Hand-over after the visit to the packing hall.

The customer packs pouches and small cartons from a belt into trays, by hand, and can't staff the late shift. They want a delta picking robot: hung overhead, three arms carrying one level platform, and a fourth axis that turns the product.

- Payload 3 kg, with short peaks of 5 g at full load. Work space 800 mm across and 250 mm high.
- 100 picks a minute with 3 kg over a path of 25 mm up, 305 across and 25 down. Repeatability ±0.2 mm.
- Tool turn ±180° at 1,800°/s.
- It hangs from three M16 bolts, 120° apart; their frame will be drilled to our pattern. At most 65 kg, for their hoist. The fixed body must stay inside a 750 mm circle, clear of the frame's struts, which stand between the arms.
- Their grippers have an ISO 9409-1-25-4-M4 face and take air from an M5 port, fed by 4 mm tube.
- Dry, dusty hall, up to 35 °C. Wiped down, never hosed.
- The cabinet stands beside the line, with four 220 V servo amplifiers and 24 V. It gets unplugged for cleaning, and the robot must still know its position afterwards.
- No arm may drop when the power fails. With 24 V on, a fitter must be able to free the arms by hand.
- A broken forearm must be replaceable on site without setting lengths.

We expect 200 robots a year, at a middle price: solid, not showy. We're a machine builder with our own machine shop. Tooling has to pay for itself at a few hundred pieces a year, and accuracy can't depend on a fitter's feel.

**Design reasoning**

**What 3 kg at 5 g asks of one shoulder**

Lifting 3 kg at 5 g pulls 3 × 9.81 × 6 = 177 N at the tool; I use 180 N. The platform with its drive should weigh about 1.4 kg and its share of the rods 0.5 kg, so the three legs lift 4.9 × 9.81 × 6 = 288 N.

The upper arm is 292 mm along the tube with the ball line 42 mm below it, a crank of 295 mm. As the rods slant, the platform moves by up to 0.34 m per radian of the arm. In the middle of the work space each shoulder then needs:

- load: 288 / 3 × 0.34 = 33 N m
- motor rotor (0.7 kg, 43 mm across, seen through 21:1): 0.07 kg m² × 144 rad/s² = 10 N m
- upper arm of about 0.9 kg, with the other half of its rods: 17 N m at the very most

That is about 60 N m. Near the rim the leverage is worse, so the drive needs a good reserve.

**Reaching the rim**

At 400 mm off centre a 680 mm forearm leans sideways by asin(400/680) = 36°. The sockets allow 38°. A 600 mm forearm would need 42°.

With shoulders 132 mm out and platform balls 57 mm out, the arm towards the rim reaches its 40° upper limit with the ball plane 521 mm below the shoulders. The opposite arm reaches 85° down at 796 mm. That leaves 275 mm of height over the full circle.

| Choice | Taken | Alternative | Why it loses |
|---|---|---|---|
| Tool turn | motor on the platform, 0.65 kg with reducer | telescopic shaft from above | must stretch from about 525 to 870 mm and work through joints at 37°, with their play |
| Forearm joints | open ball sockets held by springs | closed rod ends | ordinary ones stop well short of 36° |
| Arm support | the reducer's own crossed roller bearing | second bearing outboard | another wall and another bore to align, per leg |
| Body | plate with three equal housings | one large casting | a big pattern for 200 pieces; one small pattern serves 600 |

Each motor lies in line with its shoulder, on one side of its arm, so the drives form a pinwheel. A cover ends 272 mm along the axis and at most 178 mm off centre: √(272² + 178²) = 325 mm radius.

**Shoulder drive**

A 750 W motor gives 2.4 N m; through 21:1, less about a tenth, that is 45 N m continuous. The amplifier is limited to 130 N m, just under the 133 N m that the size 20 reducer takes at starts. At 3,000 rpm the arm turns at 857°/s.

The reducer's bearing is rated 183 N m against tilting. At 36° of lean and in the worst direction that admits a pair pull of 183 / (0.59 × 0.295 + 0.81 × 0.056) = 834 N. Rim loads must be measured against this, since a single rod may see an estimated 1,200 N.

Six M6 screws on a 45 mm circle hold the hub: 130 / 0.0225 = 5.8 kN of friction, or 0.96 kN each. A crash at 217 N m asks 10.7 kN of preload each, at a friction of 0.15; their grade must be set for that.

**Getting heat out of a closed cover**

Dust rules out vents. The motor adapter therefore reaches to 2 mm from the housing's walls and roof, and conductive silicone cures in the gap. About 4,300 mm² at 3.5 W/m K passes an estimated 55 W with a 7 K drop. I expect the motor at 50 K over the room.

**Light arms and sprung balls**

The 50 × 46 mm carbon tube has a section modulus of 3,480 mm³, so 130 N m gives under 38 MPa in the plane of its swing. Pins in notches clock both ends, and jigs set the length while the bond cures.

Each socket's seat ends in a 2.5° cone past the ball's centre. A spring of about 115 N near each end of a rod pair then holds 115 / tan 2.5° = 2,600 N in a straight rod. I estimate 2,000 N at full lean against 1,200 N in use; a crash cams the rod off.

The stud's 6.5 mm neck sees 1,200 × 8 / 27 = 356 MPa before the fillet raises it, so ball, neck and cone are hardened together. Fatigue there and in the soft 6.2 mm relief under the hexagon is still to be worked out.

**Tool turn**

A 100 W motor, 0.32 N m through 10:1, gives 3 N m continuous and 9 at the peak, at 300 rpm. Slit taper rings grip the shaft without play, at an estimated 13 N m. A key keeps the tool's angle if they slip. Two 6804 bearings carry the spindle.

**When control fails**

Stops stand 1.5° past the limits. They are sized for a coasting arm: an estimated 65 J upward into a hollow damper, 105 J downward into a polyurethane wedge. Their push tilts the reducer's bearing by up to 6 kN × 0.056 = 336 N m and 14 kN × 0.025 = 350 N m, against 183: its maker must allow such shocks, or softer stops or a stronger bearing are needed.

**Pieces and how they're made**

| Piece | Material | Process and what it asks |
|---|---|---|
| Base plate | S235 | flame cut; milled both sides, leaving three level pads |
| Drive housing | cast iron | sand cast round one core, then milled |
| Top block, motor adapter, hub, elbow block, platform, stop block and bracket | 6061-T6 | milled; 200 to 600 a year don't repay dies |
| Motor cover, motor can | ABS | injection moulded with draft; the can's side holes are drilled |
| Sockets | 6061-T6 | turned, milled |
| Ball studs | stainless 420 | turned, hardened, ball ground |
| Cups, bushes | acetal | turned |
| Nose, spacers | 6061-T6 | turned |
| Tool spindle; pressure screw | stainless 420; 42CrMo4 | turned, broached |
| Lid, connector plate, harness bracket, cable holder | 5052-H32 | laser cut; only the holder is bent |
| Springs; bails | spring steel; stainless 301 | coiled; bent |
| Gaskets; line saddles | foam; EPDM | cut from sheet or strip |
| Junction board | FR4 | etched and assembled |

Motors, reducers, bearings, seals, dampers, connectors, carbon tubes and the engraved warning plate are bought.

**Lines to a moving platform**

Shoulder cables run through the housing roofs and base plate into the top block. The fourth motor's cable, its encoder cable and the air tube run outside one leg in open rubber saddles, with free loops at shoulder, elbow and platform. As drawn, the 6 mm cables bend there at 48 mm radius or more. A cell on the board in the top block keeps all four encoder counts.

**Assembly and service**

1. Build each drive in its housing, then dowel it to the plate.
2. Fit board, cables and top block; then the upward stops, arms and covers.
3. Build the platform with its drive, set the rods on their balls and hook on the springs.
4. Tie in the lines and set zero with gauge pins.

The motor clamp's screw is reached through plugged holes below.

**Check against the brief**

| Target | Verdict |
|---|---|
| 800 × 250 mm | met by the arms: 275 mm high at the rim; the slack of the outside lines is to be tested |
| 3 kg, 5 g peaks | met in the middle; missed near the rim, where the 130 N m limit holds it lower; the tilting load on the reducer there is to be tested |
| 100 picks a minute | to be tested; estimate 120, at 41 of 45 N m |
| ±0.2 mm | to be tested: 3 arcmin of gear play is 0.26 mm in all at the elbow, and three arms' play can add up to ±0.3 mm sideways at the tool in the middle, and about ±0.5 mm low at the rim. Unless the weight keeps the gears on one flank, reducers with less play are needed |
| Tool turn ±180°, 1,800°/s | met: 3,000 rpm / 10 |
| 65 kg | met on an estimate of 55 kg; to be weighed |
| 750 mm circle | met: 650 mm |
| M16 bolts, gripper face, M5 air port | met: three M16 threads at 120°; four M4 on 25 mm round a 16 mm bore; M5 fed by 4 mm tube |
| Dust, wiping, 35 °C | to be tested; the drive housings are sealed but the ball joints are open to dust, and the motor would reach about 85 °C, to be held against its maker's limit |
| Position kept when unplugged | met, as long as the cell lasts; its life must be worked out from the encoders' draw |
| No drop; freed by hand | no drop: not shown; each shoulder has a brake, but its torque must be got from the maker and set against the load at the rim; freed by hand: met, while someone holds the platform |
| Forearm swap | met by jig-set rods |
| No fitter's feel | dowels, jigs and gauge pins instead; the error they leave at the tool is to be worked out |
| Middle price | not costed, nor is the payback of pattern and moulds; both need quotes |

5 g near the rim needs more than 130 N m, and one rod's 1,200 N may overload a bearing that allows a pair 834 N. Before release, either the customer accepts a lower acceleration there, capped to suit torque and bearing, or larger reducers, motors and housings must be sized on those loads and kept within 65 kg and the 750 mm circle. The model has neither yet: it still has the size 20 reducers, with no lower acceleration cap near the rim.

Trade-offs, the last still open:

- The outside lines can be seen and snagged, and the rod that carries them needs its ties cut before a swap.
- Unplugging an encoder's own cable loses that axis' zero.
- The stops don't protect the gears from a motor that keeps driving. So each amplifier watches its own encoder's speed and limits, and at a limit it cuts the drive and closes the brake.
- The button frees all three arms at once, so that the platform drops unless it is held: about 4.9 + 3 × 0.9 = 7.6 kg with a full load. A yellow plate, glued on just above the button, tells the fitter to hold the platform and gives that weight. That doesn't stop a fall: a prop or a button per arm must be settled with the customer.

design.py (build123d, millimetres) builds the pieces and their assembly, and ends with product, the parts list, where each made piece names the folder of its shop programs. Its other words: bodies: what moves as one, the first standing still; joins: how the copies of a body hold; joints: a tree, each at 0 in the pose drawn; loops: pins that close a linkage; couples: gears, screws, belts and cables; springs: their two ends; cables: drawn only; order: each copy with the way it comes from, and how far; show: about six seconds of the product at work; stands: false if it is held, hung or bolted down; mounted: what a wall, door or bench holds; yearly: how many are made in a year; spec: the ratings, loads, sizes and flows of such a product; drives: what moves each axis; tools: tool points with their payload. Part 1 of 4:

FILE: design.py
"""Four-axis delta picking robot, 800 mm work circle, 3 kg."""

import functools
import math

from build123d import *


YEARLY = 200

# Skeleton. Each of the three legs is drawn pointing to -y, with its shoulder axis along x.
LEGS = (0, 120, 240)
SHOULDER_Z = 690
SHOULDER_R = 132
ARM, ARM_DROP = 292, 42  # shoulder to ball line, along the tube and below it
FOREARM, SPAN, PLATFORM_R = 680, 90, 57
PLATFORM_AT = (-5, -18, 57.5)
SWING_UP, SWING_DOWN, SIDEWAYS = 40, 85, 38

# Standard threads: pitch, clearance hole, head diameter and key of an ISO 4762 screw.
PITCH = {3: 0.5, 4: 0.7, 5: 0.8, 6: 1, 8: 1.25, 10: 1.5, 16: 2}
TAP_DRILL = {3: 2.5, 4: 3.3, 5: 4.2, 6: 5, 8: 6.8, 10: 8.5, 16: 14}
CLEAR = {3: 3.4, 4: 4.5, 5: 5.5, 6: 6.6, 8: 9, 10: 11}
HEAD = {3: 5.5, 4: 7, 5: 8.5, 6: 10, 8: 13, 10: 16}
KEY = {3: 2.5, 4: 3, 5: 4, 6: 5, 8: 6, 10: 8}
COUNTERBORE = {3: 6.5, 4: 8, 5: 9.5, 6: 11, 8: 14, 10: 18}
RUN_OUT = 3  # pitches drilled beyond a blind thread
LEAD_IN = 0.5
FIT = 0.02  # taken off a spigot or shaft that slips into its bore
IRON_PRESS = 0.02  # taken off the reamed hole of an m6 dowel in grey iron
BOND = 0.2  # on the diameter of a bonded seat

# Drive housing. In the frame of a drive x points inward, y up, and z along the shoulder axis.
HOUSING_AT, HOUSING_L, HOUSING_W = 40, 110, 122
HOUSING_TOP, HOUSING_SEAT, HOUSING_BOTTOM = 78, 65, -72
HOUSING_R, CORNER_R, HOUSING_EDGE = 54, 6, 3
HOUSING_STEP, LIP_H, LIP_LAND = 84.5, 5, 2.5
HOUSING_WALL, HOUSING_ROOF, FRONT_WALL, CORE_R = 9, 50, 26, 4
ROOF_END = 93
SEAT_Z, SEAT_W, SEAT_CORNER = 24, 93, 10.5  # the reducer's seat
HOUSING_SCREWS = [(x, z) for x in (-42, 10) for z in (34, 68)]  # M10
PLATE_SINK = 11  # counterbores
HOUSING_DOWELS = [(-32, 12), (-17, 72)]
DOWEL_D, DOWEL_L, DOWEL_DEPTH, DOWEL_HOLE = 8, 20, 10, 11
COVER_THREAD, BLOCK_THREAD, STANDOFF_THREAD, EARTH_THREAD = 13, 17, 8, 9  # depths
WAY_X, WAY_W, WAY_FROM, WAY_TO = 43, 18, 34, 78  # cable way through the roof
HOUSING_PLUG, ADAPTER_PLUG, PLUG_PITCH, PLUG_LENGTH, PLUG_SUNK = 10, 8, 1, 8, 1.2  # DIN 906, in line with the motor clamp's screw

# End stops, sized for rotor, arm, platform and 3 kg at full speed: 65 J upward, in 16 mm at 6 kN, and 105 J downward, where the lever is shorter, in 17 degrees at 14 kN
STOP_BEYOND = 1.5  # degrees past the controller's limits
BUFFER_D, BUFFER_END, BUFFER_L, BUFFER_BORE, BUFFER_FLOOR = 37, 32, 33, 16, 6  # upward, the hub's sleeve meets this hollow damper
BUFFER_AT, BUFFER_LEAN = 46, 6  # its rim touches first, this far along the arm; it stands square to the sleeve at half its stroke
BUFFER_SHOULDER, BUFFER_STUD, BUFFER_THREAD = 8, 11, 13  # its shoulder screw, ISO 7379 with M6
UP_STOP_W, UP_STOP_SEAT, UP_STOP_TOP, UP_STOP_GAP, UP_STOP_SCREW_Y, UP_STOP_SCREW_Z = 54, 37, 103, 1, 74, 18  # the damper's bracket, on the plate's edge
UP_STOP_GRIP, UP_STOP_THREAD = 9, 18  # under the heads of its M8 screws, and their threads in the plate
PAD_ANGLE, PAD_MITRE, PAD_FROM, PAD_W, PAD_T, PAD_BACK = 36, 21, 34, 35, 18, 23  # downward, the hub's lug squeezes this wedge evenly
STOP_FROM, STOP_TO, STOP_T, STOP_SINK, STOP_THREAD = 4, 46, 19, 6.5, 15  # the pad's block, which bears against the base plate
STOP_RELIEF = 52  # its outer corner is cut away below this height, for the hub's neck
STOP_SCREWS = [(11, 54.5), (26, 57)]  # M6

# Zeroing: a gauge pin lines up lug and housing with the arm level, and another the grooves in tool flange and nose
GAUGE_D, GAUGE_R, GAUGE_DEPTH, TOOL_GAUGE_D = 6, 54, 10, 4

# Motor cover
GASKET_T, GASKET_GAP = 1.5, 1
LIMITER_D, LIMITER_BORE, LIMITER_KNURL, GASKET_HOLE = 5.5, 4.3, 0.06, 5.6  # sleeves that set the gap and carry the screws
COVER_L, COVER_BAND, COVER_WALL = 121, 9, 2.5
COVER_END = (92, 59, -57, 40, 13)  # width, top, bottom, bottom radius, corner radius
COVER_EDGE, GROOVE_R, GROOVE_SEAT, DRAFT = 12, 4.75, 3, 1
GROOVE_ROOT = 0.7  # inside the cover
SCREW_INSET, SIDE_SCREW_Y, CORNER_INSET = 4.5, -10, 6
COVER_SCREWS = [
    *[(s * (HOUSING_W / 2 - CORNER_INSET), HOUSING_TOP - CORNER_INSET) for s in (1, -1)],
    *[(s * (HOUSING_W / 2 - SCREW_INSET), SIDE_SCREW_Y) for s in (1, -1)],
    (0, HOUSING_BOTTOM + SCREW_INSET),
]

# Base plate
PLATE_T, MOUNT_H = 27, 4
PLATE_Z = SHOULDER_Z + HOUSING_SEAT
LOBE_X0, LOBE_X1, LOBE_Y, LOBE_BULGE = 40, 124, -210, 6
NOTCH_Y, NOTCH_R, LOBE_R, SHOULDER_CORNER_R = -106, 12, 3, 20
MOUNT_Y = -148  # the inner edge of a mounting pad
MOUNT_AT, MOUNT_THREAD = (87.5, -194), 26  # M16
CHANNEL_DEPTH, CHANNEL_END, RISER_END = 20, 112, 60  # cable ways in the plate
EARTH_AT = (-22, -48)

# Top block; its +x face is the one that carries the connector plate
BLOCK_IN_R, BLOCK_CORNER, BLOCK_H = 71.5, 7.5, 56
BLOCK_TURN = 120
BLOCK_WALL, BLOCK_ROOF, POCKET_R = 10.5, 8, 11
LID_AT, LID_D, LID_T, LID_PCD, LID_PLAY, HATCH_D, LID_SINK = (-14, 0), 110, 3, 99, 0.8, 84, 6.9  # flush lid over the board and its cell
BLOCK_SCREW_R, BLOCK_SINK = 121, 11
LID_SEAL, FOOT_SEAL, SEAL_CORD, SEAL_GROOVE, SEAL_DEPTH, SEAL_LAND = 87, 190, 2, 2.5, 1.5, 1.5  # O-rings under the lid and the foot
WINDOW_W, WINDOW_H, WINDOW_Y, WINDOW_Z, WINDOW_R = 100, 38, -24, 28, 6
REBATE_W, REBATE_PLAY = 5, 0.2  # round the window, for the gasket
PANEL_W, PANEL_H, PANEL_T = 132, 52, 3
PANEL_SCREWS = [(x, y) for x in (-60, 60) for y in (-15, 15)]
# Panel parts: place on the plate, thread, collar, length on the collar's side and on the nut's, nut
PANEL_PARTS = {"Power socket": ((-6, 0), 28, 34, 20, 16, 32), "Signal socket": ((31, 0), 20, 26, 18, 14, 24)}
RELEASE_AT, RELEASE_HOLE, PANEL_EARTH_AT = (-38, 0), 12.2, (-26, -13)  # brake release button and earth stud
WARNING_AT, WARNING_W, WARNING_H, WARNING_T = (-40, 16.5), 30, 15, 1  # above the button, which lets the platform drop
PANEL_PITCH, PANEL_NUT_H, PANEL_PLAY = 1, 4, 0.3
GLAND_AT, GLAND_THREAD, GLAND_PITCH, GLAND_L = (64, 24), 12, 1.5, 22  # beside the plate, for the fourth encoder's lead

# The fourth axis' motor cable, encoder cable and air tube run outside the third leg, on the side away from its springs
BRACKET_AT, BRACKET_W, BRACKET_L, BRACKET_THREAD = (-44, -143), 32, 106, 11  # on the base plate, beside the third hub
BRACKET_SCREWS = [(-9, 46), (9, 46)]  # M4
BRACKET_PARTS = {"Wrist socket": ((3, 5), 16, 20, 35, 14, 19), "Encoder socket": ((2, -18), 12, 16, 30, 12, 17), "Air bulkhead": ((0, -40), 12, 16, 10, 14, 17)}
ANGLED_D, ANGLED_NUT, ANGLED_THREAD, ANGLED_H, ANGLED_L, ANGLED_TURN = 12, 14.5, 7, 9, 30, 30  # the plug on the encoder socket
FITTINGS = {**PANEL_PARTS, **BRACKET_PARTS}
WRIST_CABLE_D, AIR_TUBE_D, FLEX_BEND = 6, 4, 8  # the free loops bend at so many diameters or more
MOTOR_LANE, ENCODER_LANE, AIR_LANE, CABLE_PAIR = -6.5, 1, 7.5, (-3.5, 3.5)  # across the saddles, and where both cables enter the can
SADDLE_W, SADDLE_L, SADDLE_CORNER, SADDLE_FOOT, SADDLE_MOUTH, SADDLE_SQUEEZE = 23, 12, 2, 13, 0.7, 0.3
ARM_LINE_H, ARM_LINE_TURN, ARM_SADDLE_AT = 38, -20, 220
ROD_LINE_H, ROD_LINE_TURN, ROD_SADDLES_AT = 16, 60, (150, 295, 440)
LARGE_TIE, SMALL_TIE = (4.8, 1.3, (8, 5.6, 7.9)), (2.5, 1, (5, 3.6, 4.7))  # strap's width and thickness, and head
HOLDER_T, HOLDER_BEND, HOLDER_W, HOLDER_END, HOLDER_NOTCH = 2, 2, 16, 66, 12.5  # grips both cables on the platform
HOLDER_FOOT, HOLDER_FOOT_FROM, HOLDER_FOOT_TO, HOLDER_THREAD = 30, -6, 12, 8
HOLDER_WAIST, HOLDER_WAIST_L, HOLDER_WAIST_Y, HOLDER_TIES = 13, 10, 58, (-2.5, 2.5)
HOLDER_SCREWS = [(-11, 0), (11, 0)]  # M3

# Junction board
BOARD_W, BOARD_L, BOARD_T, STANDOFF_H = 64, 60, 1.6, 6
BOARD_AT = (7, -12)
BOARD_HOLES = [(x, y) for x in (-27.5, 27.5) for y in (-25.5, 25.5)]
HEADERS = {"J1": (0, 23), "J2": (0, -24), "J3": (26, 3), "J4": (-26, 3), "J5": (0, 14), "J6": (0, -17), "J7": (13, 14)}

# Shoulder reducer, size 20 with a square flange and a flange output (the mounting faces of an HPGP-20)
OUTPUT_AT, OUTPUT_D, OUTPUT_PCD, OUTPUT_RECESS, OUTPUT_THREAD = 37, 59, 45, 24, 10
REDUCER_PILOT, REDUCER_SQUARE, REDUCER_DIAGONAL, REDUCER_PCD = 85, 90, 120, 105
REDUCER_D, REDUCER_FLANGE, REDUCER_L = 88, 10, 81
REDUCER_SEAT = HOUSING_AT + SEAT_Z - OUTPUT_AT
RING_D, RATIO_IN, RATIO_OUT, PLANETS = 72, 4.2, 5, 4
STAGE_OUT, STAGE_IN = (37.5, 52.5), (58.5, 68.5)
MAIN_BEARING, MAIN_BEARING_AT = (52, 76, 13), 13  # crossed rollers, which take the arm's tilting moment
INPUT_BEARING, INPUT_BEARING_AT = (30, 42, 7), 70
OUTPUT_SEAL, OUTPUT_SEAL_AT = (59, 72, 6), 6
COLLAR_D, COLLAR_AT, COLLAR_H, CLAMP_X = 42, 86, 12, 13.5
PLANET_PIN, MESH_GAP = 10, 0.1

# Motor adapter. It reaches to the housing's walls and roof, and leads the motor's heat into them through a cast filler
ADAPTER_H, ADAPTER_CORNER, ADAPTER_L, ADAPTER_BORE = 82, 20, 25, 46
ADAPTER_EDGE, ADAPTER_STEP = 4, (10, 20)  # its top drops between these places, to let the cables by
ADAPTER_WAY, LEDGE_EDGE = 12, 1  # between that ledge and the roof the motor cable is drawn in with its plug on
FILLER_T, FILLER_FROM = 2, -33  # the gap, which takes up the casting's scatter, and its lower end
ADAPTER_PCD, ADAPTER_FLOOR, ADAPTER_SPIGOT, SPIGOT_H, ACCESS_L, ACCESS_THREAD = 59, 10, 72, 3, 31, 10
ORING_BORE, ORING_CORD, ORING_GROOVE, ORING_DEPTH = 73, 1.5, 2, 1.15  # face groove for an O-ring 73 x 1.5

# Shoulder motor, 750 W with an 80 frame
MOTOR = dict(frame=80, diagonal=104, pcd=90, screw=6, flange=10, pilot=70, pilot_h=3, shaft=19, shaft_l=35, length=100, cap=66, cap_l=21, stator=(44, 72, 23, 63), front=(20, 47, 14), rear=(15, 35, 11))
BRAKE_AT, BRAKE_L, BRAKE_DISC = 69, 14.5, 64
PLUG_W, PLUG_H, PLUG_L = 16, 13, 20
POWER_PLUG, ENCODER_PLUG = (14, 38), (-10, 70)  # across the motor's top, and along it to the plug's mouth

# Upper arm. In its frame the arm points to -x.
DRUM_D, DRUM_FACE, DRUM_POCKET, DRUM_FLOOR, DRUM_BORE = 60, 2, 30, 29, 16
SLEEVE_D, SLEEVE_END, SLEEVE_BACK, FLARE_AT, FLARE = 57, 77, 33, 58, 30
HUB_SCREWS = 6
HUB_SPIGOT_H, HUB_SINK = 4, 8  # for the reducer's output flange
LUG_L, LUG_T, LUG_FACE, LUG_TIP, LUG_TAPER, LUG_ROOT = 71, 11, 10, 14, 21, 6.5  # its striking face lies LUG_FACE off the axis
ARM_TUBE_D, ARM_TUBE_WALL, TUBE_FROM, TUBE_TO = 50, 2, 39, 275
ARM_PIN, ARM_PIN_L, ARM_PIN_AT = 4, 8, 5  # a pin in a notch at each end of the tube keeps the ball line parallel to the shoulder
ELBOW_D, ELBOW_BACK, WEB_T, WEB_SLANT, WEB_FOOT = 56, 41, 14, 16, 7
WEB_BACK, WEB_KNEE = 12, 9  # square to the tube round the cap
WEB_BLEND, WEB_ROUND = 4, 6
WEB_HOLES = {5: (6, 24), 3: (4, 11)}  # threads in one side, for the user's hose clips
WEB_THREAD = 8

# Ball joints
BALL_D, STUD_NECK, STUD_HEX, STUD_HEX_H, STUD_CONE = 14, 6.5, 11, 7, 2
STUD_THREAD, STUD_L, STUD_RELIEF, STUD_RELIEF_D, STUD_TAPPED = 8, 14, 2.5, 6.2, 16
STUD_TIP, STUD_FILLET, RELIEF_R = 0.9, 1, 0.5
STUD_SKIN = 1  # hardened over ball, neck and cone in one; hexagon and thread stay soft, and are tightened to 10 N m
STUD_REACH = (SPAN - ELBOW_D) / 2
SOCKET_D, SHANK_D, SOCKET_L, SOCKET_BLEND = 23.5, 17, 62, 26
RAMP_FROM, RAMP_TO = 15, 36
ROD_D, ROD_WALL = 16, 1
ROD_SPIGOT_L, SOCKET_BORE, SOCKET_BORE_END, PUSH_HOLE = 25, 10.5, 38, 2.5
ROD_PIN, ROD_PIN_AT = 2, 3  # a cross pin in notches of the tube turns both sockets the same way
CUP_D, CUP_H, CUP_TAIL_D, CUP_L = 17, 5.5, 12, 8.5  # from the ball's centre
# The seat runs on as a slender cone, past the ball's centre. With 115 N of spring a rod holds 2000 N at its greatest skew; 3 kg at 5 g asks 1200 N at most, and a crash still cams it off.
CUP_LIP, CUP_CONE, CUP_EDGE = 1, 2.5, 0.25
CUP_PRESS, BALL_PLAY = 0.09, 0.15  # the seat closes to 0.05 of play when the cup is pressed in
CUP_TAIL, CUP_WELL, CUP_WELL_H = 11.8, 5, 7.1
PIN_AT, PIN_D, PIN_L = 27.5, 3, 40
PIN_RIDGE, BUSH_BORE = 0.04, 3.1  # the pin's grooved middle grips a drilled hole, and the bushes turn on its ends
BUSH_D, BUSH_RIM, BUSH_FROM, BUSH_TO, BUSH_RIM_W, BUSH_GROOVE, BAIL_Y = 5.5, 7.5, 8.7, 18, 1.2, 2, 15
WIRE, BAIL_BEND, BAIL_LEG, BAIL_ANGLE, BAIL_WRAP = 1.8, 3, 4.5, 35, 200
SPRING_D, SPRING_WIRE, SPRING_COILS, SPRING_FREE = 12, 2, 12, 38.5  # about 115 N fitted, with its initial tension

# Platform; heights from the plane of its balls
PLATFORM_T, PLATFORM_FLAT, PLATFORM_ROOT, PLATFORM_EDGE = 14, 41.5, 12, 1
PLATFORM_REAR = 46  # the flat for air fitting and cable holder
AIR_THREAD, AIR_OUTLET_Y = 5, 34.5  # depth of the M5 threads of the air way, in at the rear edge and out below
NOSE_FLANGE_D, NOSE_FLANGE_Z, NOSE_CONE_Z, NOSE_D, NOSE_TAPER_Z, NOSE_END_Z = 56, -12, -20, 41, -45, -49.5
NOSE_PCD, NOSE_FLUTE = 49, 6
SPINDLE_BEARING, SPACER_L, LOWER_BEARING_Z = (20, 32, 7), 5.5, -43  # 6804
SPINDLE_SEAL, SPINDLE_SEAL_Z = (22, 28, 4), -49
SPACER_WALL, SPINDLE_TOP = 1.6, -20
CLIP_GROOVE, CLIP_T, CLIP_SLOT = 19, 1.2, 1.3  # DIN 471
SEAT_PRESS, SHIM_BORE, SHIM_T = 0.01, 22, 0.5  # k5 journal; a DIN 988 shim is chosen to take up the outer rings' end play
TOOL_Z, TOOL_D, TOOL_T = -57.5, 36, 7.5
TOOL_PCD, TOOL_SCREW, TOOL_THREAD, TOOL_DRILLED, TOOL_PIN, TOOL_PIN_H = 25, 4, 5.5, 6.7, 4, 6  # ISO 9409-1-25-4-M4, the largest pattern that this face takes
TOOL_RECESS, TOOL_RECESS_H, END_CAP_H = 16, 8, 4  # its centring bore, with a cap over the pressure screw
LOCK_D, LOCK_L, LOCK_Z, LOCK_SETS = 13, 4.5, -28, 2  # slit taper locking rings 10 x 13 grip the reducer's shaft without play, with 13 N m
LOCK_SLIT, SHAFT_KEY, SHAFT_KEY_L, SHAFT_KEY_SUNK, KEYWAY_TO = 0.5, 3, 10, 1.8, 6.3  # a DIN 6885 key above them fixes the tool's angle
PRESSER_D, PRESSER_PITCH, PRESSER_L, PRESSER_KEY = 14, 1, 11.5, 6  # the screw that draws them tight, at 16 N m
PRESSER_NOSE, PRESSER_NOSE_L, PRESSER_BORE, PRESSER_BORE_L = 12.7, 4, 10.2, 2
CAN_D, CAN_H, CAN_DRAFT, CAN_EDGE, CAN_WALL = 76, 91, 1.8, 12, 2
CAN_RING_D, CAN_RING_BORE, CAN_RING_H = 71.3, 58, 8  # the platform's ring that carries the can
CAN_HOLE_D, CAN_HOLE_Z, CAN_HOLE_TURN, WRIST_TURN = 20, 50, 90, 135  # the motor's plugs pass this hole one by one, and a split grommet shuts it

# Fourth axis: 10 to 1 reducer and 100 W motor with a 40 frame
WRIST_RATIO, WRIST_BODY_D, WRIST_SQUARE, WRIST_DIAGONAL, WRIST_TOP, WRIST_FACE = 10, 36, 42, 55, 26, -17.5
WRIST_RING_D, WRIST_STAGE, WRIST_SHAFT, WRIST_SHAFT_END = 30, (-3, 4), 10, -38
WRIST_COLLAR_D, WRIST_COLLAR_AT, WRIST_COLLAR_H, WRIST_CLAMP_X = 22, 13, 8, 6.5
WRIST_PLANET_PIN, WRIST_JOURNAL, WRIST_BEARING, WRIST_BEARING_Z = 4, 12, (10, 22, 6), -14
WRIST_MOTOR = dict(frame=40, diagonal=54, pcd=46, screw=4, flange=5, pilot=30, pilot_h=2.5, shaft=8, shaft_l=20, length=50, cap=36, cap_l=17, stator=(19, 36, 14, 38), front=(9, 20, 6), rear=(6, 15, 5))

# Small bought parts and lines
STANDOFF_FLATS, STANDOFF_STUD, STANDOFF_NECK, STANDOFF_DEPTH = 5.5, 6, 0.75, 4.5
SWITCH_THREAD, SWITCH_PITCH, SWITCH_THREAD_L, SWITCH_HEAD, SWITCH_HEAD_H = 12, 0.75, 12, 14, 1.5
SWITCH_DEPTH, SWITCH_TABS, SWITCH_TAB_L, SWITCH_NUT_AT, SWITCH_NUT_H = 18, (-2.5, 2.5), 5, 2, 3
BUTTON_D, BUTTON_SUNK, BUTTON_PROUD, BUTTON_TRAVEL = 9, 2.5, 0.3, 1.5
TERMINAL_T, TERMINAL_L, WASHER_T, FITTING_H = 0.8, 12, 0.5, 16.7
POWER_D, ENCODER_D, PIGTAIL_D, LEAD_D = 7.5, 6, 5, 3
WRIST_PLUG, GROMMET_LIP, GROMMET_SQUEEZE, GROMMET_FLARE = (14, 9, 12), 1.5, 0.4, 20
COUPLING_W, COUPLING_H, COUPLING_L, COUPLING_NOSE, COUPLING_WALL = 14, 10, 18, 8, 1.2
COUPLINGS_AT = [((-50, -20, 30), -20), ((22, -54, 32), 131), ((26, 33, 35), 247)]  # middle and heading, in the top block

UP, DOWN = (Align.CENTER, Align.CENTER, Align.MIN), (Align.CENTER, Align.CENTER, Align.MAX)
FLIP = Rot(180, 0, 0)


def sin(angle):
    return math.sin(math.radians(angle))


def cos(angle):
    return math.cos(math.radians(angle))


def tan(angle):
    return math.tan(math.radians(angle))


def polar(d, count, start=0):
    """Points evenly spaced on a circle of diameter d."""
    return [(d / 2 * cos(start + 360 * k / count), d / 2 * sin(start + 360 * k / count)) for k in range(count)]


def turned(point, angle):
    x, y = point
    return (x * cos(angle) - y * sin(angle), x * sin(angle) + y * cos(angle))


def outline(corners):
    """A face from corners (x, y) or (x, y, radius)."""
    with BuildSketch(mode=Mode.PRIVATE) as sketch:
        Polygon(*[c[:2] for c in corners], align=None)
        for x, y, radius in [c for c in corners if len(c) > 2 and c[2]]:
            fillet(sketch.vertices().sort_by_distance((x, y, 0))[0], radius)
    face = sketch.sketch.face()
    return face if face.normal_at().Z > 0 else -face


def u_corners(width, top, bottom, radius, corner, inset=0):
    """The round-bottomed section of housing and cover."""
    half, corner = width / 2 - inset, max(corner - inset, 0)
    return [(-half, bottom + inset, radius - inset), (half, bottom + inset, radius - inset), (half, top - inset, corner), (-half, top - inset, corner)]


def square_corners(width, radius):
    return [(x * width / 2, y * width / 2, radius) for x, y in ((-1, -1), (1, -1), (1, 1), (-1, 1))]


def section(points):
    """The half section (radius, height) of a round piece."""
    return Plane.XZ * outline(points)


def drills(plane, points, d, depth):
    """Plain holes that enter against the plane's normal."""
    return [Solid.make_cylinder(d / 2, depth, Plane(plane.from_local_coords(p), z_dir=-plane.z_dir)) for p in points]


def tapped(plane, points, d, depth):
    """Blind threads at their major diameter, with the core hole beyond."""
    return drills(plane, points, d, depth) + drills(plane, points, TAP_DRILL[d], depth + RUN_OUT * PITCH[d])


def counterbored(plane, points, d, sink, depth):
    return drills(plane, points, COUNTERBORE[d], sink) + drills(plane, points, CLEAR[d], depth)


def above(z):
    return Plane.XY.offset(z)


def below(z):
    """Looks up from under z; a point (x, y) on it lies at (x, -y)."""
    return Plane((0, 0, z), x_dir=(1, 0, 0), z_dir=(0, 0, -1))


def mirrored(points):
    return [(x, -y) for x, y in points]


# Base

HOUSING_SECTION = (HOUSING_W, HOUSING_TOP, HOUSING_BOTTOM, HOUSING_R, CORNER_R)
PLATE_SCREWS = [(HOUSING_AT + z, x - SHOULDER_R) for x, z in HOUSING_SCREWS]
PLATE_DOWELS = [(HOUSING_AT + z, x - SHOULDER_R) for x, z in HOUSING_DOWELS]
WAY_Y = WAY_X - SHOULDER_R
RISER_X = BLOCK_IN_R - BLOCK_WALL - POCKET_R
BLOCK_SCREWS, LID_SCREWS = polar(2 * BLOCK_SCREW_R, 3, 60), polar(LID_PCD, 4, 45)
STANDOFFS = [(BOARD_AT[0] + x, BOARD_AT[1] + y) for x, y in [turned(p, BLOCK_TURN - 90) for p in BOARD_HOLES]]
BRACKET_THREADS = [turned((BRACKET_AT[0] + x, BRACKET_AT[1] + y), LEGS[2]) for x, y in BRACKET_SCREWS]
STOP_UP = SWING_UP + STOP_BEYOND
BUFFER_TILT = STOP_UP + BUFFER_LEAN
BUFFER_FRAME = Rot(0, 0, -STOP_UP) * Pos(-BUFFER_AT, DRUM_D / 2) * Rot(0, 0, -BUFFER_LEAN) * Pos(-BUFFER_END / 2, BUFFER_L)  # at the damper's foot, y away from the arm
BUFFER_FACE = Plane(BUFFER_FRAME * Rot(90, 0, 0))
UP_STOP_X = SHOULDER_R + NOTCH_Y
UP_STOP_SCREWS = [(z, UP_STOP_SCREW_Y) for z in (-UP_STOP_SCREW_Z, UP_STOP_SCREW_Z)]
UP_STOP_HEADS = Plane((UP_STOP_X - UP_STOP_GRIP, 0, 0), x_dir=(0, 0, 1), z_dir=(-1, 0, 0))
NOTCH_FACE = Plane((0, NOTCH_Y, -HOUSING_SEAT), x_dir=(1, 0, 0), z_dir=(0, -1, 0))
LUG_ANGLE = PAD_ANGLE - PAD_MITRE - SWING_DOWN - STOP_BEYOND
GAUGE_AT = turned((GAUGE_R, 0), LUG_ANGLE)


def plate_corners():
    """Three lobes in a pinwheel; one corner under a large radius forms each lobe's crowned end."""
    middle, half = (LOBE_X0 + LOBE_X1) / 2, (LOBE_X1 - LOBE_X0) / 2
    crown = (half**2 + LOBE_BULGE**2) / (2 * LOBE_BULGE)
    tip = half * math.tan(math.asin(half / crown))
    meet = (NOTCH_Y + LOBE_X1 * sin(120)) / cos(120)  # where the lobe's side runs into the next notch
    lobe = [(LOBE_X0, NOTCH_Y, NOTCH_R), (LOBE_X0, LOBE_Y, LOBE_R), (middle, LOBE_Y - tip, round(0.9 * crown)), (LOBE_X1, LOBE_Y, LOBE_R), (LOBE_X1, meet, SHOULDER_CORNER_R)]
    return [(*turned(c[:2], a), c[2]) for a in LEGS for c in lobe]


def slot(a, b, width):
    with BuildSketch(mode=Mode.PRIVATE) as sketch:
        SlotCenterPoint([(p + q) / 2 for p, q in zip(a, b)], b, width)
    return sketch.sketch


def make_base_plate():
    top, pads = above(PLATE_T), above(PLATE_T + MOUNT_H)
    with BuildPart() as plate:
        extrude(outline(plate_corners()), PLATE_T + MOUNT_H)
        with BuildSketch(top):
            RegularPolygon(-MOUNT_Y, 3, major_radius=False, rotation=90)
        extrude(amount=MOUNT_H, mode=Mode.SUBTRACT)  # leaves the three mounting pads
        for leg in LEGS:
            spin = Rot(0, 0, leg)
            extrude(spin * slot((RISER_X, WAY_Y), (CHANNEL_END - WAY_W / 2, WAY_Y), WAY_W), CHANNEL_DEPTH, mode=Mode.SUBTRACT)
            extrude(spin * slot((RISER_X, WAY_Y), (RISER_END - WAY_W / 2, WAY_Y), WAY_W), PLATE_T, mode=Mode.SUBTRACT)
            holes = counterbored(pads, PLATE_SCREWS, 10, MOUNT_H + PLATE_SINK, PLATE_T + MOUNT_H)
            holes += drills(pads, [MOUNT_AT], 16, MOUNT_THREAD) + drills(pads, [MOUNT_AT], TAP_DRILL[16], PLATE_T + MOUNT_H)
            holes += drills(below(0), mirrored(PLATE_DOWELS), DOWEL_D, DOWEL_HOLE) + tapped(NOTCH_FACE, UP_STOP_SCREWS, 8, UP_STOP_THREAD)
            add([spin * hole for hole in holes], mode=Mode.SUBTRACT)
        add(tapped(top, BRACKET_THREADS, 4, BRACKET_THREAD), mode=Mode.SUBTRACT)
        add(tapped(top, BLOCK_SCREWS, 8, BLOCK_THREAD) + tapped(top, STANDOFFS, 3, STANDOFF_THREAD) + tapped(top, [EARTH_AT], 4, EARTH_THREAD), mode=Mode.SUBTRACT)
    return plate.part


def triangle_corners(in_radius, corner):
    return [(*p, corner) for p in polar(4 * in_radius, 3, 60)]


PANEL_FACE = Plane((BLOCK_IN_R, WINDOW_Y, WINDOW_Z), x_dir=(0, 1, 0), z_dir=(1, 0, 0))
GLAND_FACE = Plane((BLOCK_IN_R, *GLAND_AT), x_dir=(0, 1, 0), z_dir=(1, 0, 0))


def room_outline(grow=0):
    return outline(triangle_corners(BLOCK_IN_R - BLOCK_WALL + grow, POCKET_R + grow))


def window_outline(grow=0):
    with BuildSketch(mode=Mode.PRIVATE) as sketch:
        RectangleRounded(WINDOW_W + 2 * grow, WINDOW_H + 2 * grow, WINDOW_R + grow)
    return sketch.sketch


def make_top_block():
    with BuildPart() as block:
        extrude(outline(triangle_corners(BLOCK_IN_R, BLOCK_CORNER)), BLOCK_H)
        extrude(room_outline(), BLOCK_H - BLOCK_ROOF, mode=Mode.SUBTRACT)
        with BuildSketch():
            add(room_outline(SEAL_LAND + SEAL_GROOVE))
            add(room_outline(SEAL_LAND), mode=Mode.SUBTRACT)
        extrude(amount=SEAL_DEPTH, mode=Mode.SUBTRACT)
        extrude(PANEL_FACE * window_outline(), -BLOCK_WALL - 1, mode=Mode.SUBTRACT)
        extrude(PANEL_FACE * window_outline(REBATE_W), -GASKET_GAP, mode=Mode.SUBTRACT)
        add(counterbored(above(BLOCK_H), BLOCK_SCREWS, 8, BLOCK_SINK, BLOCK_H), mode=Mode.SUBTRACT)
        add(drills(PANEL_FACE, PANEL_SCREWS, 4, BLOCK_WALL + 1) + drills(GLAND_FACE, [(0, 0)], GLAND_THREAD, BLOCK_WALL + 1), mode=Mode.SUBTRACT)
        top = Plane((*LID_AT, BLOCK_H))
        add(drills(top, [(0, 0)], LID_D + LID_PLAY, LID_T) + drills(top, [(0, 0)], HATCH_D, BLOCK_ROOF) + drills(top, LID_SCREWS, 3, BLOCK_ROOF), mode=Mode.SUBTRACT)
        with BuildSketch(top.offset(-LID_T)):
            Circle((LID_SEAL + SEAL_CORD + SEAL_GROOVE) / 2)
            Circle((LID_SEAL + SEAL_CORD - SEAL_GROOVE) / 2, mode=Mode.SUBTRACT)
        extrude(amount=-SEAL_DEPTH, mode=Mode.SUBTRACT)
    return block.part


def make_service_lid():
    with BuildPart() as lid:
        Cylinder(LID_D / 2, LID_T, align=UP)
        with Locations(above(LID_T)), Locations(*LID_SCREWS):
            CounterSinkHole(CLEAR[3] / 2, LID_SINK / 2, counter_sink_angle=90)
    return lid.part


def fitting_holes(parts):
    return {name: (place, thread + PANEL_PLAY) for name, (place, thread, *_) in parts.items()}


PANEL_HOLES, BRACKET_HOLES = {"Brake release button": (RELEASE_AT, RELEASE_HOLE), **fitting_holes(PANEL_PARTS)}, fitting_holes(BRACKET_PARTS)


def make_connector_plate():
    with BuildPart() as panel:
        with BuildSketch():
            RectangleRounded(PANEL_W, PANEL_H, PANEL_T)
            with Locations(*PANEL_SCREWS):
                Circle(CLEAR[4] / 2, mode=Mode.SUBTRACT)
            for place, d in PANEL_HOLES.values():
                with Locations(place):
                    Circle(d / 2, mode=Mode.SUBTRACT)
            with Locations(PANEL_EARTH_AT):
                Circle(2, mode=Mode.SUBTRACT)  # for a self-clinching stud M4
        extrude(amount=PANEL_T)
    return panel.part


def make_panel_gasket():
    with BuildPart() as gasket:
        extrude(window_outline(REBATE_W - REBATE_PLAY), GASKET_T)
        extrude(window_outline(), GASKET_T, mode=Mode.SUBTRACT)
    return gasket.part


def make_harness_bracket():
    with BuildPart() as bracket:
        with BuildSketch():
            RectangleRounded(BRACKET_W, BRACKET_L, PANEL_T)
            with Locations(*BRACKET_SCREWS):
                Circle(CLEAR[4] / 2, mode=Mode.SUBTRACT)
            for place, d in BRACKET_HOLES.values():
                with Locations(place):
                    Circle(d / 2, mode=Mode.SUBTRACT)
        extrude(amount=PANEL_T)
    return bracket.part


def make_junction_board():
    with BuildPart() as board:
        with BuildSketch():
            Rectangle(BOARD_W, BOARD_L)
            with Locations(*BOARD_HOLES):
                Circle(1.6, mode=Mode.SUBTRACT)
        extrude(amount=BOARD_T)
    return board.part


# Shoulder drives

HOUSING_ROOF_FACE = Plane((0, HOUSING_SEAT, 0), x_dir=(1, 0, 0), z_dir=(0, 1, 0))  # a point (x, -z)
CLAMP_Z = COLLAR_AT + COLLAR_H / 2
REDUCER_SCREWS = polar(REDUCER_PCD, 4, 45)
KEY_FACE = Plane((-CLAMP_X, HOUSING_BOTTOM, OUTPUT_AT + CLAMP_Z - HOUSING_AT), z_dir=(0, -1, 0))  # where the key goes in to the motor's clamp


def housing_room(past=0):
    """The inside of the housing, which rises behind the roof to the size of the cover."""
    room = u_corners(*HOUSING_SECTION, HOUSING_WALL)[:2]
    half = HOUSING_W / 2 - HOUSING_WALL
    with BuildPart(mode=Mode.PRIVATE) as core:
        extrude(above(FRONT_WALL) * outline(room + [(half, HOUSING_ROOF, CORE_R), (-half, HOUSING_ROOF, CORE_R)]), ROOF_END - FRONT_WALL)
        fillet(core.faces().sort_by(Axis.Z)[0].edges(), CORE_R - 1)
        top = HOUSING_TOP - HOUSING_WALL
        extrude(above(ROOF_END) * outline(room + [(half, top, 2 * CORE_R), (-half, top, 2 * CORE_R)]), HOUSING_L - ROOF_END + past)
        side = [(HOUSING_BOTTOM, 0), (HOUSING_ROOF, 0), (HOUSING_ROOF, ROOF_END), (top, ROOF_END, CORE_R), (top, 2 * HOUSING_L), (HOUSING_BOTTOM, 2 * HOUSING_L)]
        extrude(Plane.YZ * outline(side), HOUSING_W, both=True, mode=Mode.INTERSECT)
    return core.part


def seat_corners():
    return square_corners(SEAT_W, SEAT_CORNER)


def way_slot():
    return HOUSING_ROOF_FACE * slot((WAY_X, -WAY_FROM - WAY_W / 2), (WAY_X, WAY_W / 2 - WAY_TO), WAY_W)


def make_drive_housing():
    with BuildPart() as housing:
        extrude(outline(u_corners(HOUSING_W, HOUSING_SEAT + 10, HOUSING_BOTTOM, HOUSING_R, 0)), HOUSING_STEP)
        fillet(housing.faces().sort_by(Axis.Z)[0].edges().sort_by(Axis.Y)[:-1], HOUSING_EDGE)
        with Locations((0, HOUSING_SEAT, 0)):
            Box(HOUSING_W, 20, HOUSING_STEP, align=(Align.CENTER, Align.MIN, Align.MIN), mode=Mode.SUBTRACT)
        extrude(above(HOUSING_STEP) * outline(u_corners(*HOUSING_SECTION)), HOUSING_L - HOUSING_STEP)
        with BuildSketch(Plane.YZ):  # the cove that blends the housing into the plate's edge
            with Locations((HOUSING_TOP, HOUSING_STEP)):
                Rectangle(LIP_H, LIP_LAND + LIP_H, align=Align.MIN)
            with Locations((HOUSING_TOP + LIP_H, HOUSING_STEP + LIP_LAND + LIP_H)):
                Circle(LIP_H, mode=Mode.SUBTRACT)
        extrude(amount=HOUSING_W / 2 - CORNER_R, both=True)
        add(housing_room(), mode=Mode.SUBTRACT)
        extrude(above(SEAT_Z) * outline(seat_corners()), FRONT_WALL, mode=Mode.SUBTRACT)
        Cylinder(REDUCER_PILOT / 2, FRONT_WALL, align=UP, mode=Mode.SUBTRACT)
        with Locations((0, 0, SEAT_Z)):
            Cone(REDUCER_PILOT / 2, REDUCER_PILOT / 2 + LEAD_IN, LEAD_IN, align=DOWN, mode=Mode.SUBTRACT)
        add(drills(below(0), REDUCER_SCREWS, 8, FRONT_WALL) + drills(below(0), mirrored([GAUGE_AT]), GAUGE_D, GAUGE_DEPTH), mode=Mode.SUBTRACT)
        add(tapped(below(0), mirrored(STOP_SCREWS), 6, STOP_THREAD) + tapped(above(HOUSING_L), COVER_SCREWS, 4, COVER_THREAD), mode=Mode.SUBTRACT)
        add(drills(KEY_FACE, [(0, 0)], HOUSING_PLUG, HOUSING_WALL + 3), mode=Mode.SUBTRACT)
        roof = HOUSING_SEAT - HOUSING_ROOF
        add(drills(HOUSING_ROOF_FACE, mirrored(HOUSING_SCREWS), 10, roof), mode=Mode.SUBTRACT)
        add(drills(HOUSING_ROOF_FACE, mirrored(HOUSING_DOWELS), DOWEL_D - IRON_PRESS, DOWEL_DEPTH), mode=Mode.SUBTRACT)
        extrude(way_slot(), -roof - CORE_R, mode=Mode.SUBTRACT)
    return housing.part


def stop_outline():
    """The block lies on the housing's front and under the base plate; its slanted face backs the pad."""
    x, y = turned((PAD_FROM, PAD_BACK), PAD_ANGLE)
    return outline([(STOP_FROM, STOP_RELIEF), (x, y), (STOP_TO, y + (STOP_TO - x) * tan(PAD_ANGLE)), (STOP_TO, HOUSING_SEAT), (STOP_FROM, HOUSING_SEAT)])


def make_stop_block():
    with BuildPart() as block:
        extrude(stop_outline(), -STOP_T)
        add(counterbored(below(-STOP_T), mirrored(STOP_SCREWS), 6, STOP_SINK, STOP_T), mode=Mode.SUBTRACT)
    return block.part


def up_stop_outline():
    """The bracket's back lies on the plate's edge, and its slanted face carries the damper."""
    x, y, _ = (BUFFER_FRAME * Pos(-UP_STOP_SEAT / 2, 0)).position
    low, shoulder = HOUSING_SEAT + UP_STOP_GAP, HOUSING_SEAT + PLATE_T
    return outline([(x + (y - low) / tan(BUFFER_TILT), low), (UP_STOP_X, low), (UP_STOP_X, shoulder), (UP_STOP_X - (UP_STOP_TOP - shoulder), UP_STOP_TOP), (x, UP_STOP_TOP), (x, y)])


def make_stop_bracket():
    with BuildPart() as bracket:
        extrude(up_stop_outline(), UP_STOP_W / 2, both=True)
        add(counterbored(UP_STOP_HEADS.offset(UP_STOP_SEAT), UP_STOP_SCREWS, 8, UP_STOP_SEAT, UP_STOP_SEAT + UP_STOP_GRIP), mode=Mode.SUBTRACT)
        add(tapped(BUFFER_FACE, [(0, 0)], 6, BUFFER_THREAD), mode=Mode.SUBTRACT)
    return bracket.part


def groove_sections(grow):
    """The five screw grooves, open to the outside."""
    r, far, faces = GROOVE_R + grow, 30, []
    for x, y in COVER_SCREWS:
        s = math.copysign(1, x)
        if y > 0:
            corners = [(x - s * r, y - r, r), (x + s * far, y - r), (x + s * far, y + far), (x - s * r, y + far)]
            faces.append(outline(corners))
        else:
            faces.append(slot((x, y), (x + s * far, y) if x else (x, y - far), 2 * r).face())
    return faces


def creases(part):
    """The edges at which two faces meet at more than 12 degrees."""
    normals = {}
    for face in part.faces():
        for edge in face.edges():
            normals.setdefault(edge, []).append(face.normal_at(edge @ 0.5))
    return [edge for edge, pair in normals.items() if pair[0].get_angle(pair[-1]) > 12]


def cover_body(wall):
    """The cover's outer form, or with a wall the room inside it."""
    lean = COVER_BAND * tan(DRAFT)
    with BuildPart(mode=Mode.PRIVATE) as body:
        stations = ((0, HOUSING_SECTION, wall), (COVER_BAND, HOUSING_SECTION, wall + lean), (COVER_L - wall, COVER_END, wall))
        loft([above(z) * outline(u_corners(*size, inset)) for z, size, inset in stations], ruled=True)
        fillet(body.faces().sort_by(Axis.Z)[-1].edges(), COVER_EDGE - wall)
        start = GROOVE_SEAT if not wall else -1
        for low, high in zip(groove_sections(wall), groove_sections(wall + COVER_L * tan(DRAFT / 2))):
            loft([above(start) * low, above(COVER_L) * high], ruled=True, mode=Mode.SUBTRACT)
        if wall:
            fillet([edge for edge in creases(body.part) if edge.center().Z > 0.1], GROOVE_ROOT)
    return body.part


def make_motor_cover():
    with BuildPart() as cover:
        add(cover_body(0))
        add(cover_body(COVER_WALL), mode=Mode.SUBTRACT)
        add(drills(above(GROOVE_SEAT), COVER_SCREWS, LIMITER_D, GROOVE_SEAT), mode=Mode.SUBTRACT)
    return cover.part


def gasket_corners():
    """The rim and the opening."""
    return u_corners(*HOUSING_SECTION, 0.3), u_corners(*HOUSING_SECTION[:4], HOUSING_WALL + 9, HOUSING_WALL + 1)


def make_cover_gasket():
    rim, opening = gasket_corners()
    with BuildPart() as gasket:
        extrude(outline(rim), GASKET_T)
        extrude(outline(opening), GASKET_T, mode=Mode.SUBTRACT)
        add(drills(above(GASKET_T), COVER_SCREWS, GASKET_HOLE, GASKET_T), mode=Mode.SUBTRACT)
    return gasket.part


ACCESS_FACE = Plane((-CLAMP_X, -ADAPTER_H / 2, CLAMP_Z - REDUCER_L), z_dir=(0, -1, 0))
ADAPTER_SIDE, ADAPTER_TOP, ADAPTER_LEDGE = HOUSING_W / 2 - HOUSING_WALL - FILLER_T, HOUSING_ROOF - FILLER_T, HOUSING_ROOF - ADAPTER_WAY
RECESS_H = MOTOR["pilot_h"] + 1
ORING_GROOVE_D = (ORING_BORE, ORING_BORE + 2 * ORING_GROOVE)


def adapter_outline():
    side, half, (high, low) = ADAPTER_SIDE, ADAPTER_H / 2, ADAPTER_STEP
    return outline([(-side, -half, ADAPTER_CORNER), (side, -half, ADAPTER_CORNER), (side, ADAPTER_LEDGE, LEDGE_EDGE), (low, ADAPTER_LEDGE, ADAPTER_CORNER / 2), (high, ADAPTER_TOP, ADAPTER_EDGE), (-side, ADAPTER_TOP, ADAPTER_EDGE)])


def make_motor_adapter():
    face = above(ADAPTER_L)
    with BuildPart() as adapter:
        extrude(adapter_outline(), ADAPTER_L)
        Cylinder((ADAPTER_SPIGOT - FIT) / 2, SPIGOT_H, align=DOWN)
        chamfer(adapter.faces().sort_by(Axis.Z)[0].edges(), LEAD_IN)
        add(drills(face, [(0, 0)], ADAPTER_BORE, ADAPTER_L + SPIGOT_H) + drills(face, [(0, 0)], MOTOR["pilot"], RECESS_H), mode=Mode.SUBTRACT)
        with BuildSketch(face):
            Circle(ORING_GROOVE_D[1] / 2)
            Circle(ORING_GROOVE_D[0] / 2, mode=Mode.SUBTRACT)
        extrude(amount=-ORING_DEPTH, mode=Mode.SUBTRACT)
        add(counterbored(face, polar(ADAPTER_PCD, 4), 5, ADAPTER_L - ADAPTER_FLOOR, ADAPTER_L + SPIGOT_H), mode=Mode.SUBTRACT)
        add(tapped(face, polar(MOTOR["pcd"], 4, 45), 6, 12), mode=Mode.SUBTRACT)
        add(drills(ACCESS_FACE, [(0, 0)], ADAPTER_PLUG, ACCESS_THREAD) + drills(ACCESS_FACE, [(0, 0)], ADAPTER_PLUG - PLUG_PITCH, ACCESS_L), mode=Mode.SUBTRACT)
    return adapter.part


def make_wall_filler():
    """As it cures between the adapter's side and the housing's wall."""
    with BuildPart() as filler:
        with BuildSketch():
            add(outline(u_corners(*HOUSING_SECTION, HOUSING_WALL)))
            add(outline([(0, FILLER_FROM), (HOUSING_W, FILLER_FROM), (HOUSING_W, ADAPTER_LEDGE - LEDGE_EDGE), (0, ADAPTER_LEDGE - LEDGE_EDGE)]), mode=Mode.INTERSECT)
            add(adapter_outline(), mode=Mode.SUBTRACT)
        extrude(amount=ADAPTER_L / 2, both=True)
    return filler.part


def make_roof_filler():
    start = ADAPTER_EDGE - ADAPTER_SIDE
    with BuildPart() as filler:
        with Locations((start, ADAPTER_TOP, 0)):
            Box(ADAPTER_STEP[0] - FILLER_T - start, FILLER_T, HOUSING_AT + ROOF_END - OUTPUT_AT - REDUCER_L, align=Align.MIN)
    return filler.part


# Upper arms

HUB_HOLES = polar(OUTPUT_PCD, HUB_SCREWS, 180 / HUB_SCREWS)
HUB_PIN_FACE = Plane((-TUBE_FROM - ARM_PIN_AT, -DRUM_D / 2, 0), z_dir=(0, -1, 0))
ELBOW_PIN_FACE = Plane((ARM - TUBE_TO + ARM_PIN_AT, ARM_DROP - ELBOW_D / 2, 0), z_dir=(0, -1, 0))
ALONG_ARM = Plane((0, 0, 0), x_dir=(0, 1, 0), z_dir=(-1, 0, 0))


def hub_outline(lug):
    """The drum and the neck, with or without the stop lug."""
    with BuildSketch(mode=Mode.PRIVATE) as sketch:
        Circle(DRUM_D / 2)
        Rectangle(SLEEVE_END, DRUM_D, align=(Align.MAX, Align.CENTER))
        if lug:
            back = LUG_FACE - LUG_TIP
            add(Rot(0, 0, LUG_ANGLE) * outline([(0, back - LUG_L * tan(LUG_TAPER)), (LUG_L, back, 2), (LUG_L, LUG_FACE, 2), (0, LUG_FACE)]))
            for side in (-1, 1):
                fillet(sketch.vertices().sort_by_distance((*turned((DRUM_D / 2, side * LUG_TIP), LUG_ANGLE), 0))[0], LUG_ROOT)
    return sketch.sketch

def make_arm_hub():
    r, wide = SLEEVE_D / 2, 50
    with BuildPart() as hub:
        extrude(above(DRUM_FACE) * hub_outline(False), OUTPUT_AT - DRUM_FACE)
        extrude(above(OUTPUT_AT) * hub_outline(True), -LUG_T)
        with BuildSketch(ALONG_ARM.offset(SLEEVE_BACK)):
            Circle(DRUM_D / 2)
            Rectangle(DRUM_D, DRUM_FACE, align=(Align.CENTER, Align.MAX))
        extrude(amount=SLEEVE_END - SLEEVE_BACK)
        flare = [(-SLEEVE_END, r), (-FLARE_AT, r), (-FLARE_AT + (wide - r) / tan(FLARE), wide), (-SLEEVE_END, wide)]
        revolve(outline(flare), Axis.X, mode=Mode.SUBTRACT)
        add(drills(ALONG_ARM.offset(SLEEVE_END), [(0, 0)], ARM_TUBE_D + BOND, SLEEVE_END - TUBE_FROM), mode=Mode.SUBTRACT)
        chamfer(hub.faces().sort_by(Axis.X)[0].edges(), LEAD_IN)
        with Locations((0, 0, OUTPUT_AT)):
            Cylinder((OUTPUT_RECESS - FIT) / 2, HUB_SPIGOT_H, align=UP)
        chamfer(hub.faces().sort_by(Axis.Z)[-1].edges(), LEAD_IN)
        free = below(DRUM_FACE)
        add(drills(free, [(0, 0)], DRUM_POCKET, DRUM_FLOOR - DRUM_FACE) + drills(free, [(0, 0)], DRUM_BORE, OUTPUT_AT + HUB_SPIGOT_H), mode=Mode.SUBTRACT)
        add(counterbored(free, HUB_HOLES, 6, HUB_SINK, OUTPUT_AT), mode=Mode.SUBTRACT)
        add(drills(above(OUTPUT_AT), [GAUGE_AT], GAUGE_D, LUG_T) + drills(HUB_PIN_FACE, [(0, 0)], ARM_PIN + FIT, ARM_PIN_L), mode=Mode.SUBTRACT)
    return hub.part


def slanted(x, y):
    """A point of the elbow block's web, which leans toward the shoulder."""
    return (x + y * tan(WEB_SLANT), y)


ELBOW_TOP = ARM_DROP + ELBOW_D / 2
WEB_FOOT_SLOPE = [slanted(WEB_T / 2, -WEB_FOOT), (WEB_BACK, WEB_KNEE)]
WEB_TOE, WEB_ROUND_UP = slanted(-WEB_T / 2, -WEB_FOOT), WEB_ROUND * (1 + tan(WEB_SLANT))  # the front's lower edge, and where its round begins


def make_elbow_block():
    back = Plane((ELBOW_BACK, 0, 0), x_dir=(0, 1, 0), z_dir=(1, 0, 0))
    with BuildPart() as elbow:
        with BuildSketch(back):
            with Locations((ARM_DROP, 0)):
                Circle(ELBOW_D / 2)
                Rectangle(ARM_DROP + WEB_FOOT, ELBOW_D, align=(Align.MAX, Align.CENTER))
        extrude(amount=WEB_TOE[0] - ELBOW_BACK - 1)
        far = ELBOW_TOP + ELBOW_D
        revolve(outline([(WEB_BACK, ELBOW_TOP, WEB_BLEND), (ELBOW_BACK, ELBOW_TOP), (ELBOW_BACK, far), (WEB_BACK, far)]), Axis((0, ARM_DROP, 0), (1, 0, 0)), mode=Mode.SUBTRACT)  # leaves the cap and its blend
        with BuildSketch():
            Polygon(slanted(-WEB_T / 2, -WEB_T), slanted(-WEB_T / 2, ELBOW_TOP + 1), (-2 * WEB_T, ELBOW_TOP + 1), (-2 * WEB_T, -WEB_T), align=None)
            Polygon(WEB_FOOT_SLOPE[0], (WEB_BACK, -WEB_FOOT), WEB_FOOT_SLOPE[1], align=None)
        extrude(amount=ELBOW_D, both=True, mode=Mode.SUBTRACT)
        with BuildSketch(Location((*WEB_TOE, 0), -WEB_SLANT)):
            with Locations((WEB_ROUND, WEB_ROUND_UP)):
                Rectangle(2 * WEB_ROUND, 2 * WEB_ROUND, align=Align.MAX)
                Circle(WEB_ROUND, mode=Mode.SUBTRACT)
        extrude(amount=ELBOW_D, both=True, mode=Mode.SUBTRACT)
        add(drills(back, [(ARM_DROP, 0)], ARM_TUBE_D + BOND, ELBOW_BACK - (ARM - TUBE_TO)), mode=Mode.SUBTRACT)
        chamfer(elbow.faces().sort_by(Axis.X)[-1].edges(), LEAD_IN)
        add(drills(ELBOW_PIN_FACE, [(0, 0)], ARM_PIN + FIT, ARM_PIN_L), mode=Mode.SUBTRACT)
        for d, place in WEB_HOLES.items():
            add(tapped(above(ELBOW_D / 2), [place], d, WEB_THREAD), mode=Mode.SUBTRACT)
        for side in (above(ELBOW_D / 2), below(-ELBOW_D / 2)):
            add(drills(side, [(0, 0)], STUD_THREAD, STUD_TAPPED) + drills(side, [(0, 0)], TAP_DRILL[STUD_THREAD], ELBOW_D), mode=Mode.SUBTRACT)
    return elbow.part


# Ball joints and forearms


def make_ball_stud():
    r, corner, tip = STUD_THREAD / 2, STUD_HEX / 2 / cos(30), STUD_TIP
    profile = [(0, -STUD_L), (r - tip, -STUD_L), (r, tip - STUD_L), (r, -STUD_RELIEF), (STUD_RELIEF_D / 2, -STUD_RELIEF, RELIEF_R), (STUD_RELIEF_D / 2, 0, RELIEF_R), (corner, 0),
               (corner, STUD_HEX_H - LEAD_IN), (STUD_HEX / 2, STUD_HEX_H), (STUD_NECK / 2, STUD_HEX_H + STUD_CONE), (STUD_NECK / 2, STUD_REACH), (0, STUD_REACH)]
    with BuildPart() as stud:
        revolve(section(profile), Axis.Z)
        with BuildSketch(above(-STUD_L)):
            RegularPolygon(STUD_HEX / 2, 6, major_radius=False)
        extrude(amount=STUD_L + STUD_REACH, mode=Mode.INTERSECT)
        with Locations((0, 0, STUD_REACH)):
            Sphere(BALL_D / 2)
        fillet([e for e in stud.edges().filter_by(GeomType.CIRCLE) if abs(e.radius - STUD_NECK / 2) < 0.01], STUD_FILLET)
    return stud.part


BLEND_R = (SHANK_D**2 / 4 + SOCKET_BLEND**2 - SOCKET_D**2 / 4) / (SOCKET_D - SHANK_D)
BLEND_AT = tuple(v * SOCKET_D / (SOCKET_D + 2 * BLEND_R) for v in (SHANK_D / 2 + BLEND_R, SOCKET_BLEND))
ROD_SPIGOT_D = ROD_D - 2 * ROD_WALL - BOND
SOCKET_FACE = Plane.YZ  # the cup opens to +x


def make_socket():
    end, r = SOCKET_L + ROD_SPIGOT_L, ROD_SPIGOT_D / 2
    with BuildPart() as fitting:
        with BuildSketch(Plane.XZ):
            with BuildLine():
                ThreePointArc((0, -SOCKET_D / 2), (SOCKET_D / 2, 0), BLEND_AT)
                RadiusArc(BLEND_AT, (SHANK_D / 2, SOCKET_BLEND), BLEND_R)
                Polyline((SHANK_D / 2, SOCKET_BLEND), (SHANK_D / 2, SOCKET_L), (r, SOCKET_L), (r, end - LEAD_IN), (r - LEAD_IN, end),
                         (SOCKET_BORE / 2, end), (SOCKET_BORE / 2, SOCKET_BORE_END), (0, SOCKET_BORE_END), (0, -SOCKET_D / 2))
            make_face()
        revolve(axis=Axis.Z)
        flat = [(CUP_LIP, -SOCKET_D), (SOCKET_D, -SOCKET_D), (SOCKET_D, RAMP_TO), (SHANK_D / 2, RAMP_TO), (CUP_LIP, RAMP_FROM)]
        extrude(section(flat), SOCKET_D, both=True, mode=Mode.SUBTRACT)
        for d, depth in ((CUP_D, CUP_H), (CUP_TAIL_D, CUP_L), (PUSH_HOLE, SOCKET_D)):
            add(drills(SOCKET_FACE.offset(CUP_LIP), [(0, 0)], d, CUP_LIP + depth), mode=Mode.SUBTRACT)
        add(drills(Plane.XZ.offset(SHANK_D), [(0, PIN_AT)], PIN_D, 2 * SHANK_D), mode=Mode.SUBTRACT)
        add(drills(SOCKET_FACE.offset(ROD_D / 2), [(0, SOCKET_L + ROD_PIN_AT)], ROD_PIN + FIT, ROD_D), mode=Mode.SUBTRACT)
    return fitting.part


CUP_SEAT = (BALL_D + BALL_PLAY) / 2
CUP_THROAT = CUP_SEAT / cos(CUP_CONE) + (CUP_LIP - CUP_EDGE) * tan(CUP_CONE)
CUP_MOUTH = [(CUP_THROAT + CUP_EDGE, CUP_LIP), (CUP_THROAT, CUP_LIP - CUP_EDGE), turned((CUP_SEAT, 0), -CUP_CONE)]  # from the rim by the chamfer and the cone to the seat


def make_socket_cup():
    r, tail = (CUP_D + CUP_PRESS) / 2, CUP_TAIL / 2
    with BuildPart() as cup:
        with BuildSketch(Plane.XZ):
            with BuildLine():
                Polyline((0, -CUP_SEAT), (0, -CUP_L), (tail, -CUP_L), (tail, -CUP_H), (r - LEAD_IN, -CUP_H), (r, LEAD_IN - CUP_H), (r, CUP_LIP), *CUP_MOUTH)
                RadiusArc(CUP_MOUTH[-1], (0, -CUP_SEAT), CUP_SEAT)
            make_face()
        revolve(axis=Axis.Z)
        Cylinder(CUP_WELL / 2, CUP_WELL_H, align=DOWN, mode=Mode.SUBTRACT)  # takes the wear dust
    return cup.part


BUSH_L = BUSH_TO - BUSH_FROM
BUSH_GROOVE_AT = BAIL_Y - BUSH_FROM - BUSH_GROOVE / 2


def make_anchor_bush():
    with BuildPart() as bush:
        Cylinder(BUSH_D / 2, BUSH_L, align=UP)
        with Locations((0, 0, BUSH_GROOVE_AT - BUSH_RIM_W), (0, 0, BUSH_GROOVE_AT + BUSH_GROOVE)):
            Cylinder(BUSH_RIM / 2, BUSH_RIM_W, align=UP)
        Cylinder(BUSH_BORE / 2, BUSH_L, align=UP, mode=Mode.SUBTRACT)
    return bush.part


EYE_R = (BUSH_D + WIRE) / 2 + 0.1
BAIL_SIDE = (BAIL_Y - BAIL_BEND) / sin(BAIL_ANGLE)
BAIL_REACH = BAIL_LEG + BAIL_SIDE * cos(BAIL_ANGLE) + BAIL_BEND
BAIL_TILT = math.degrees(math.atan2(EYE_R, BAIL_REACH))  # the pull lines the nose up with the pin
SPRING_L = round(SPAN - 2 * math.hypot(BAIL_REACH, EYE_R) + WIRE + SPRING_WIRE, 1)  # fitted, over the middle of its hooks' wire
BAIL_START = dict(start=(-EYE_R * sin(BAIL_WRAP), BAIL_Y, EYE_R * cos(BAIL_WRAP)), heading=(cos(BAIL_WRAP), 0, sin(BAIL_WRAP)), toward=(sin(BAIL_WRAP), 0, -cos(BAIL_WRAP)))
BAIL_EYE = [("BEND", BAIL_WRAP / 2, EYE_R)] * 2  # an open hook, bent in two strokes
BAIL_MOVES = [*BAIL_EYE, ("FEED", BAIL_LEG), ("TURN", -90), ("BEND", BAIL_ANGLE, BAIL_BEND), ("FEED", BAIL_SIDE), ("BEND", 180 - 2 * BAIL_ANGLE, BAIL_BEND),
              ("FEED", BAIL_SIDE), ("BEND", BAIL_ANGLE, BAIL_BEND), ("FEED", BAIL_LEG), ("TURN", 90), *BAIL_EYE]
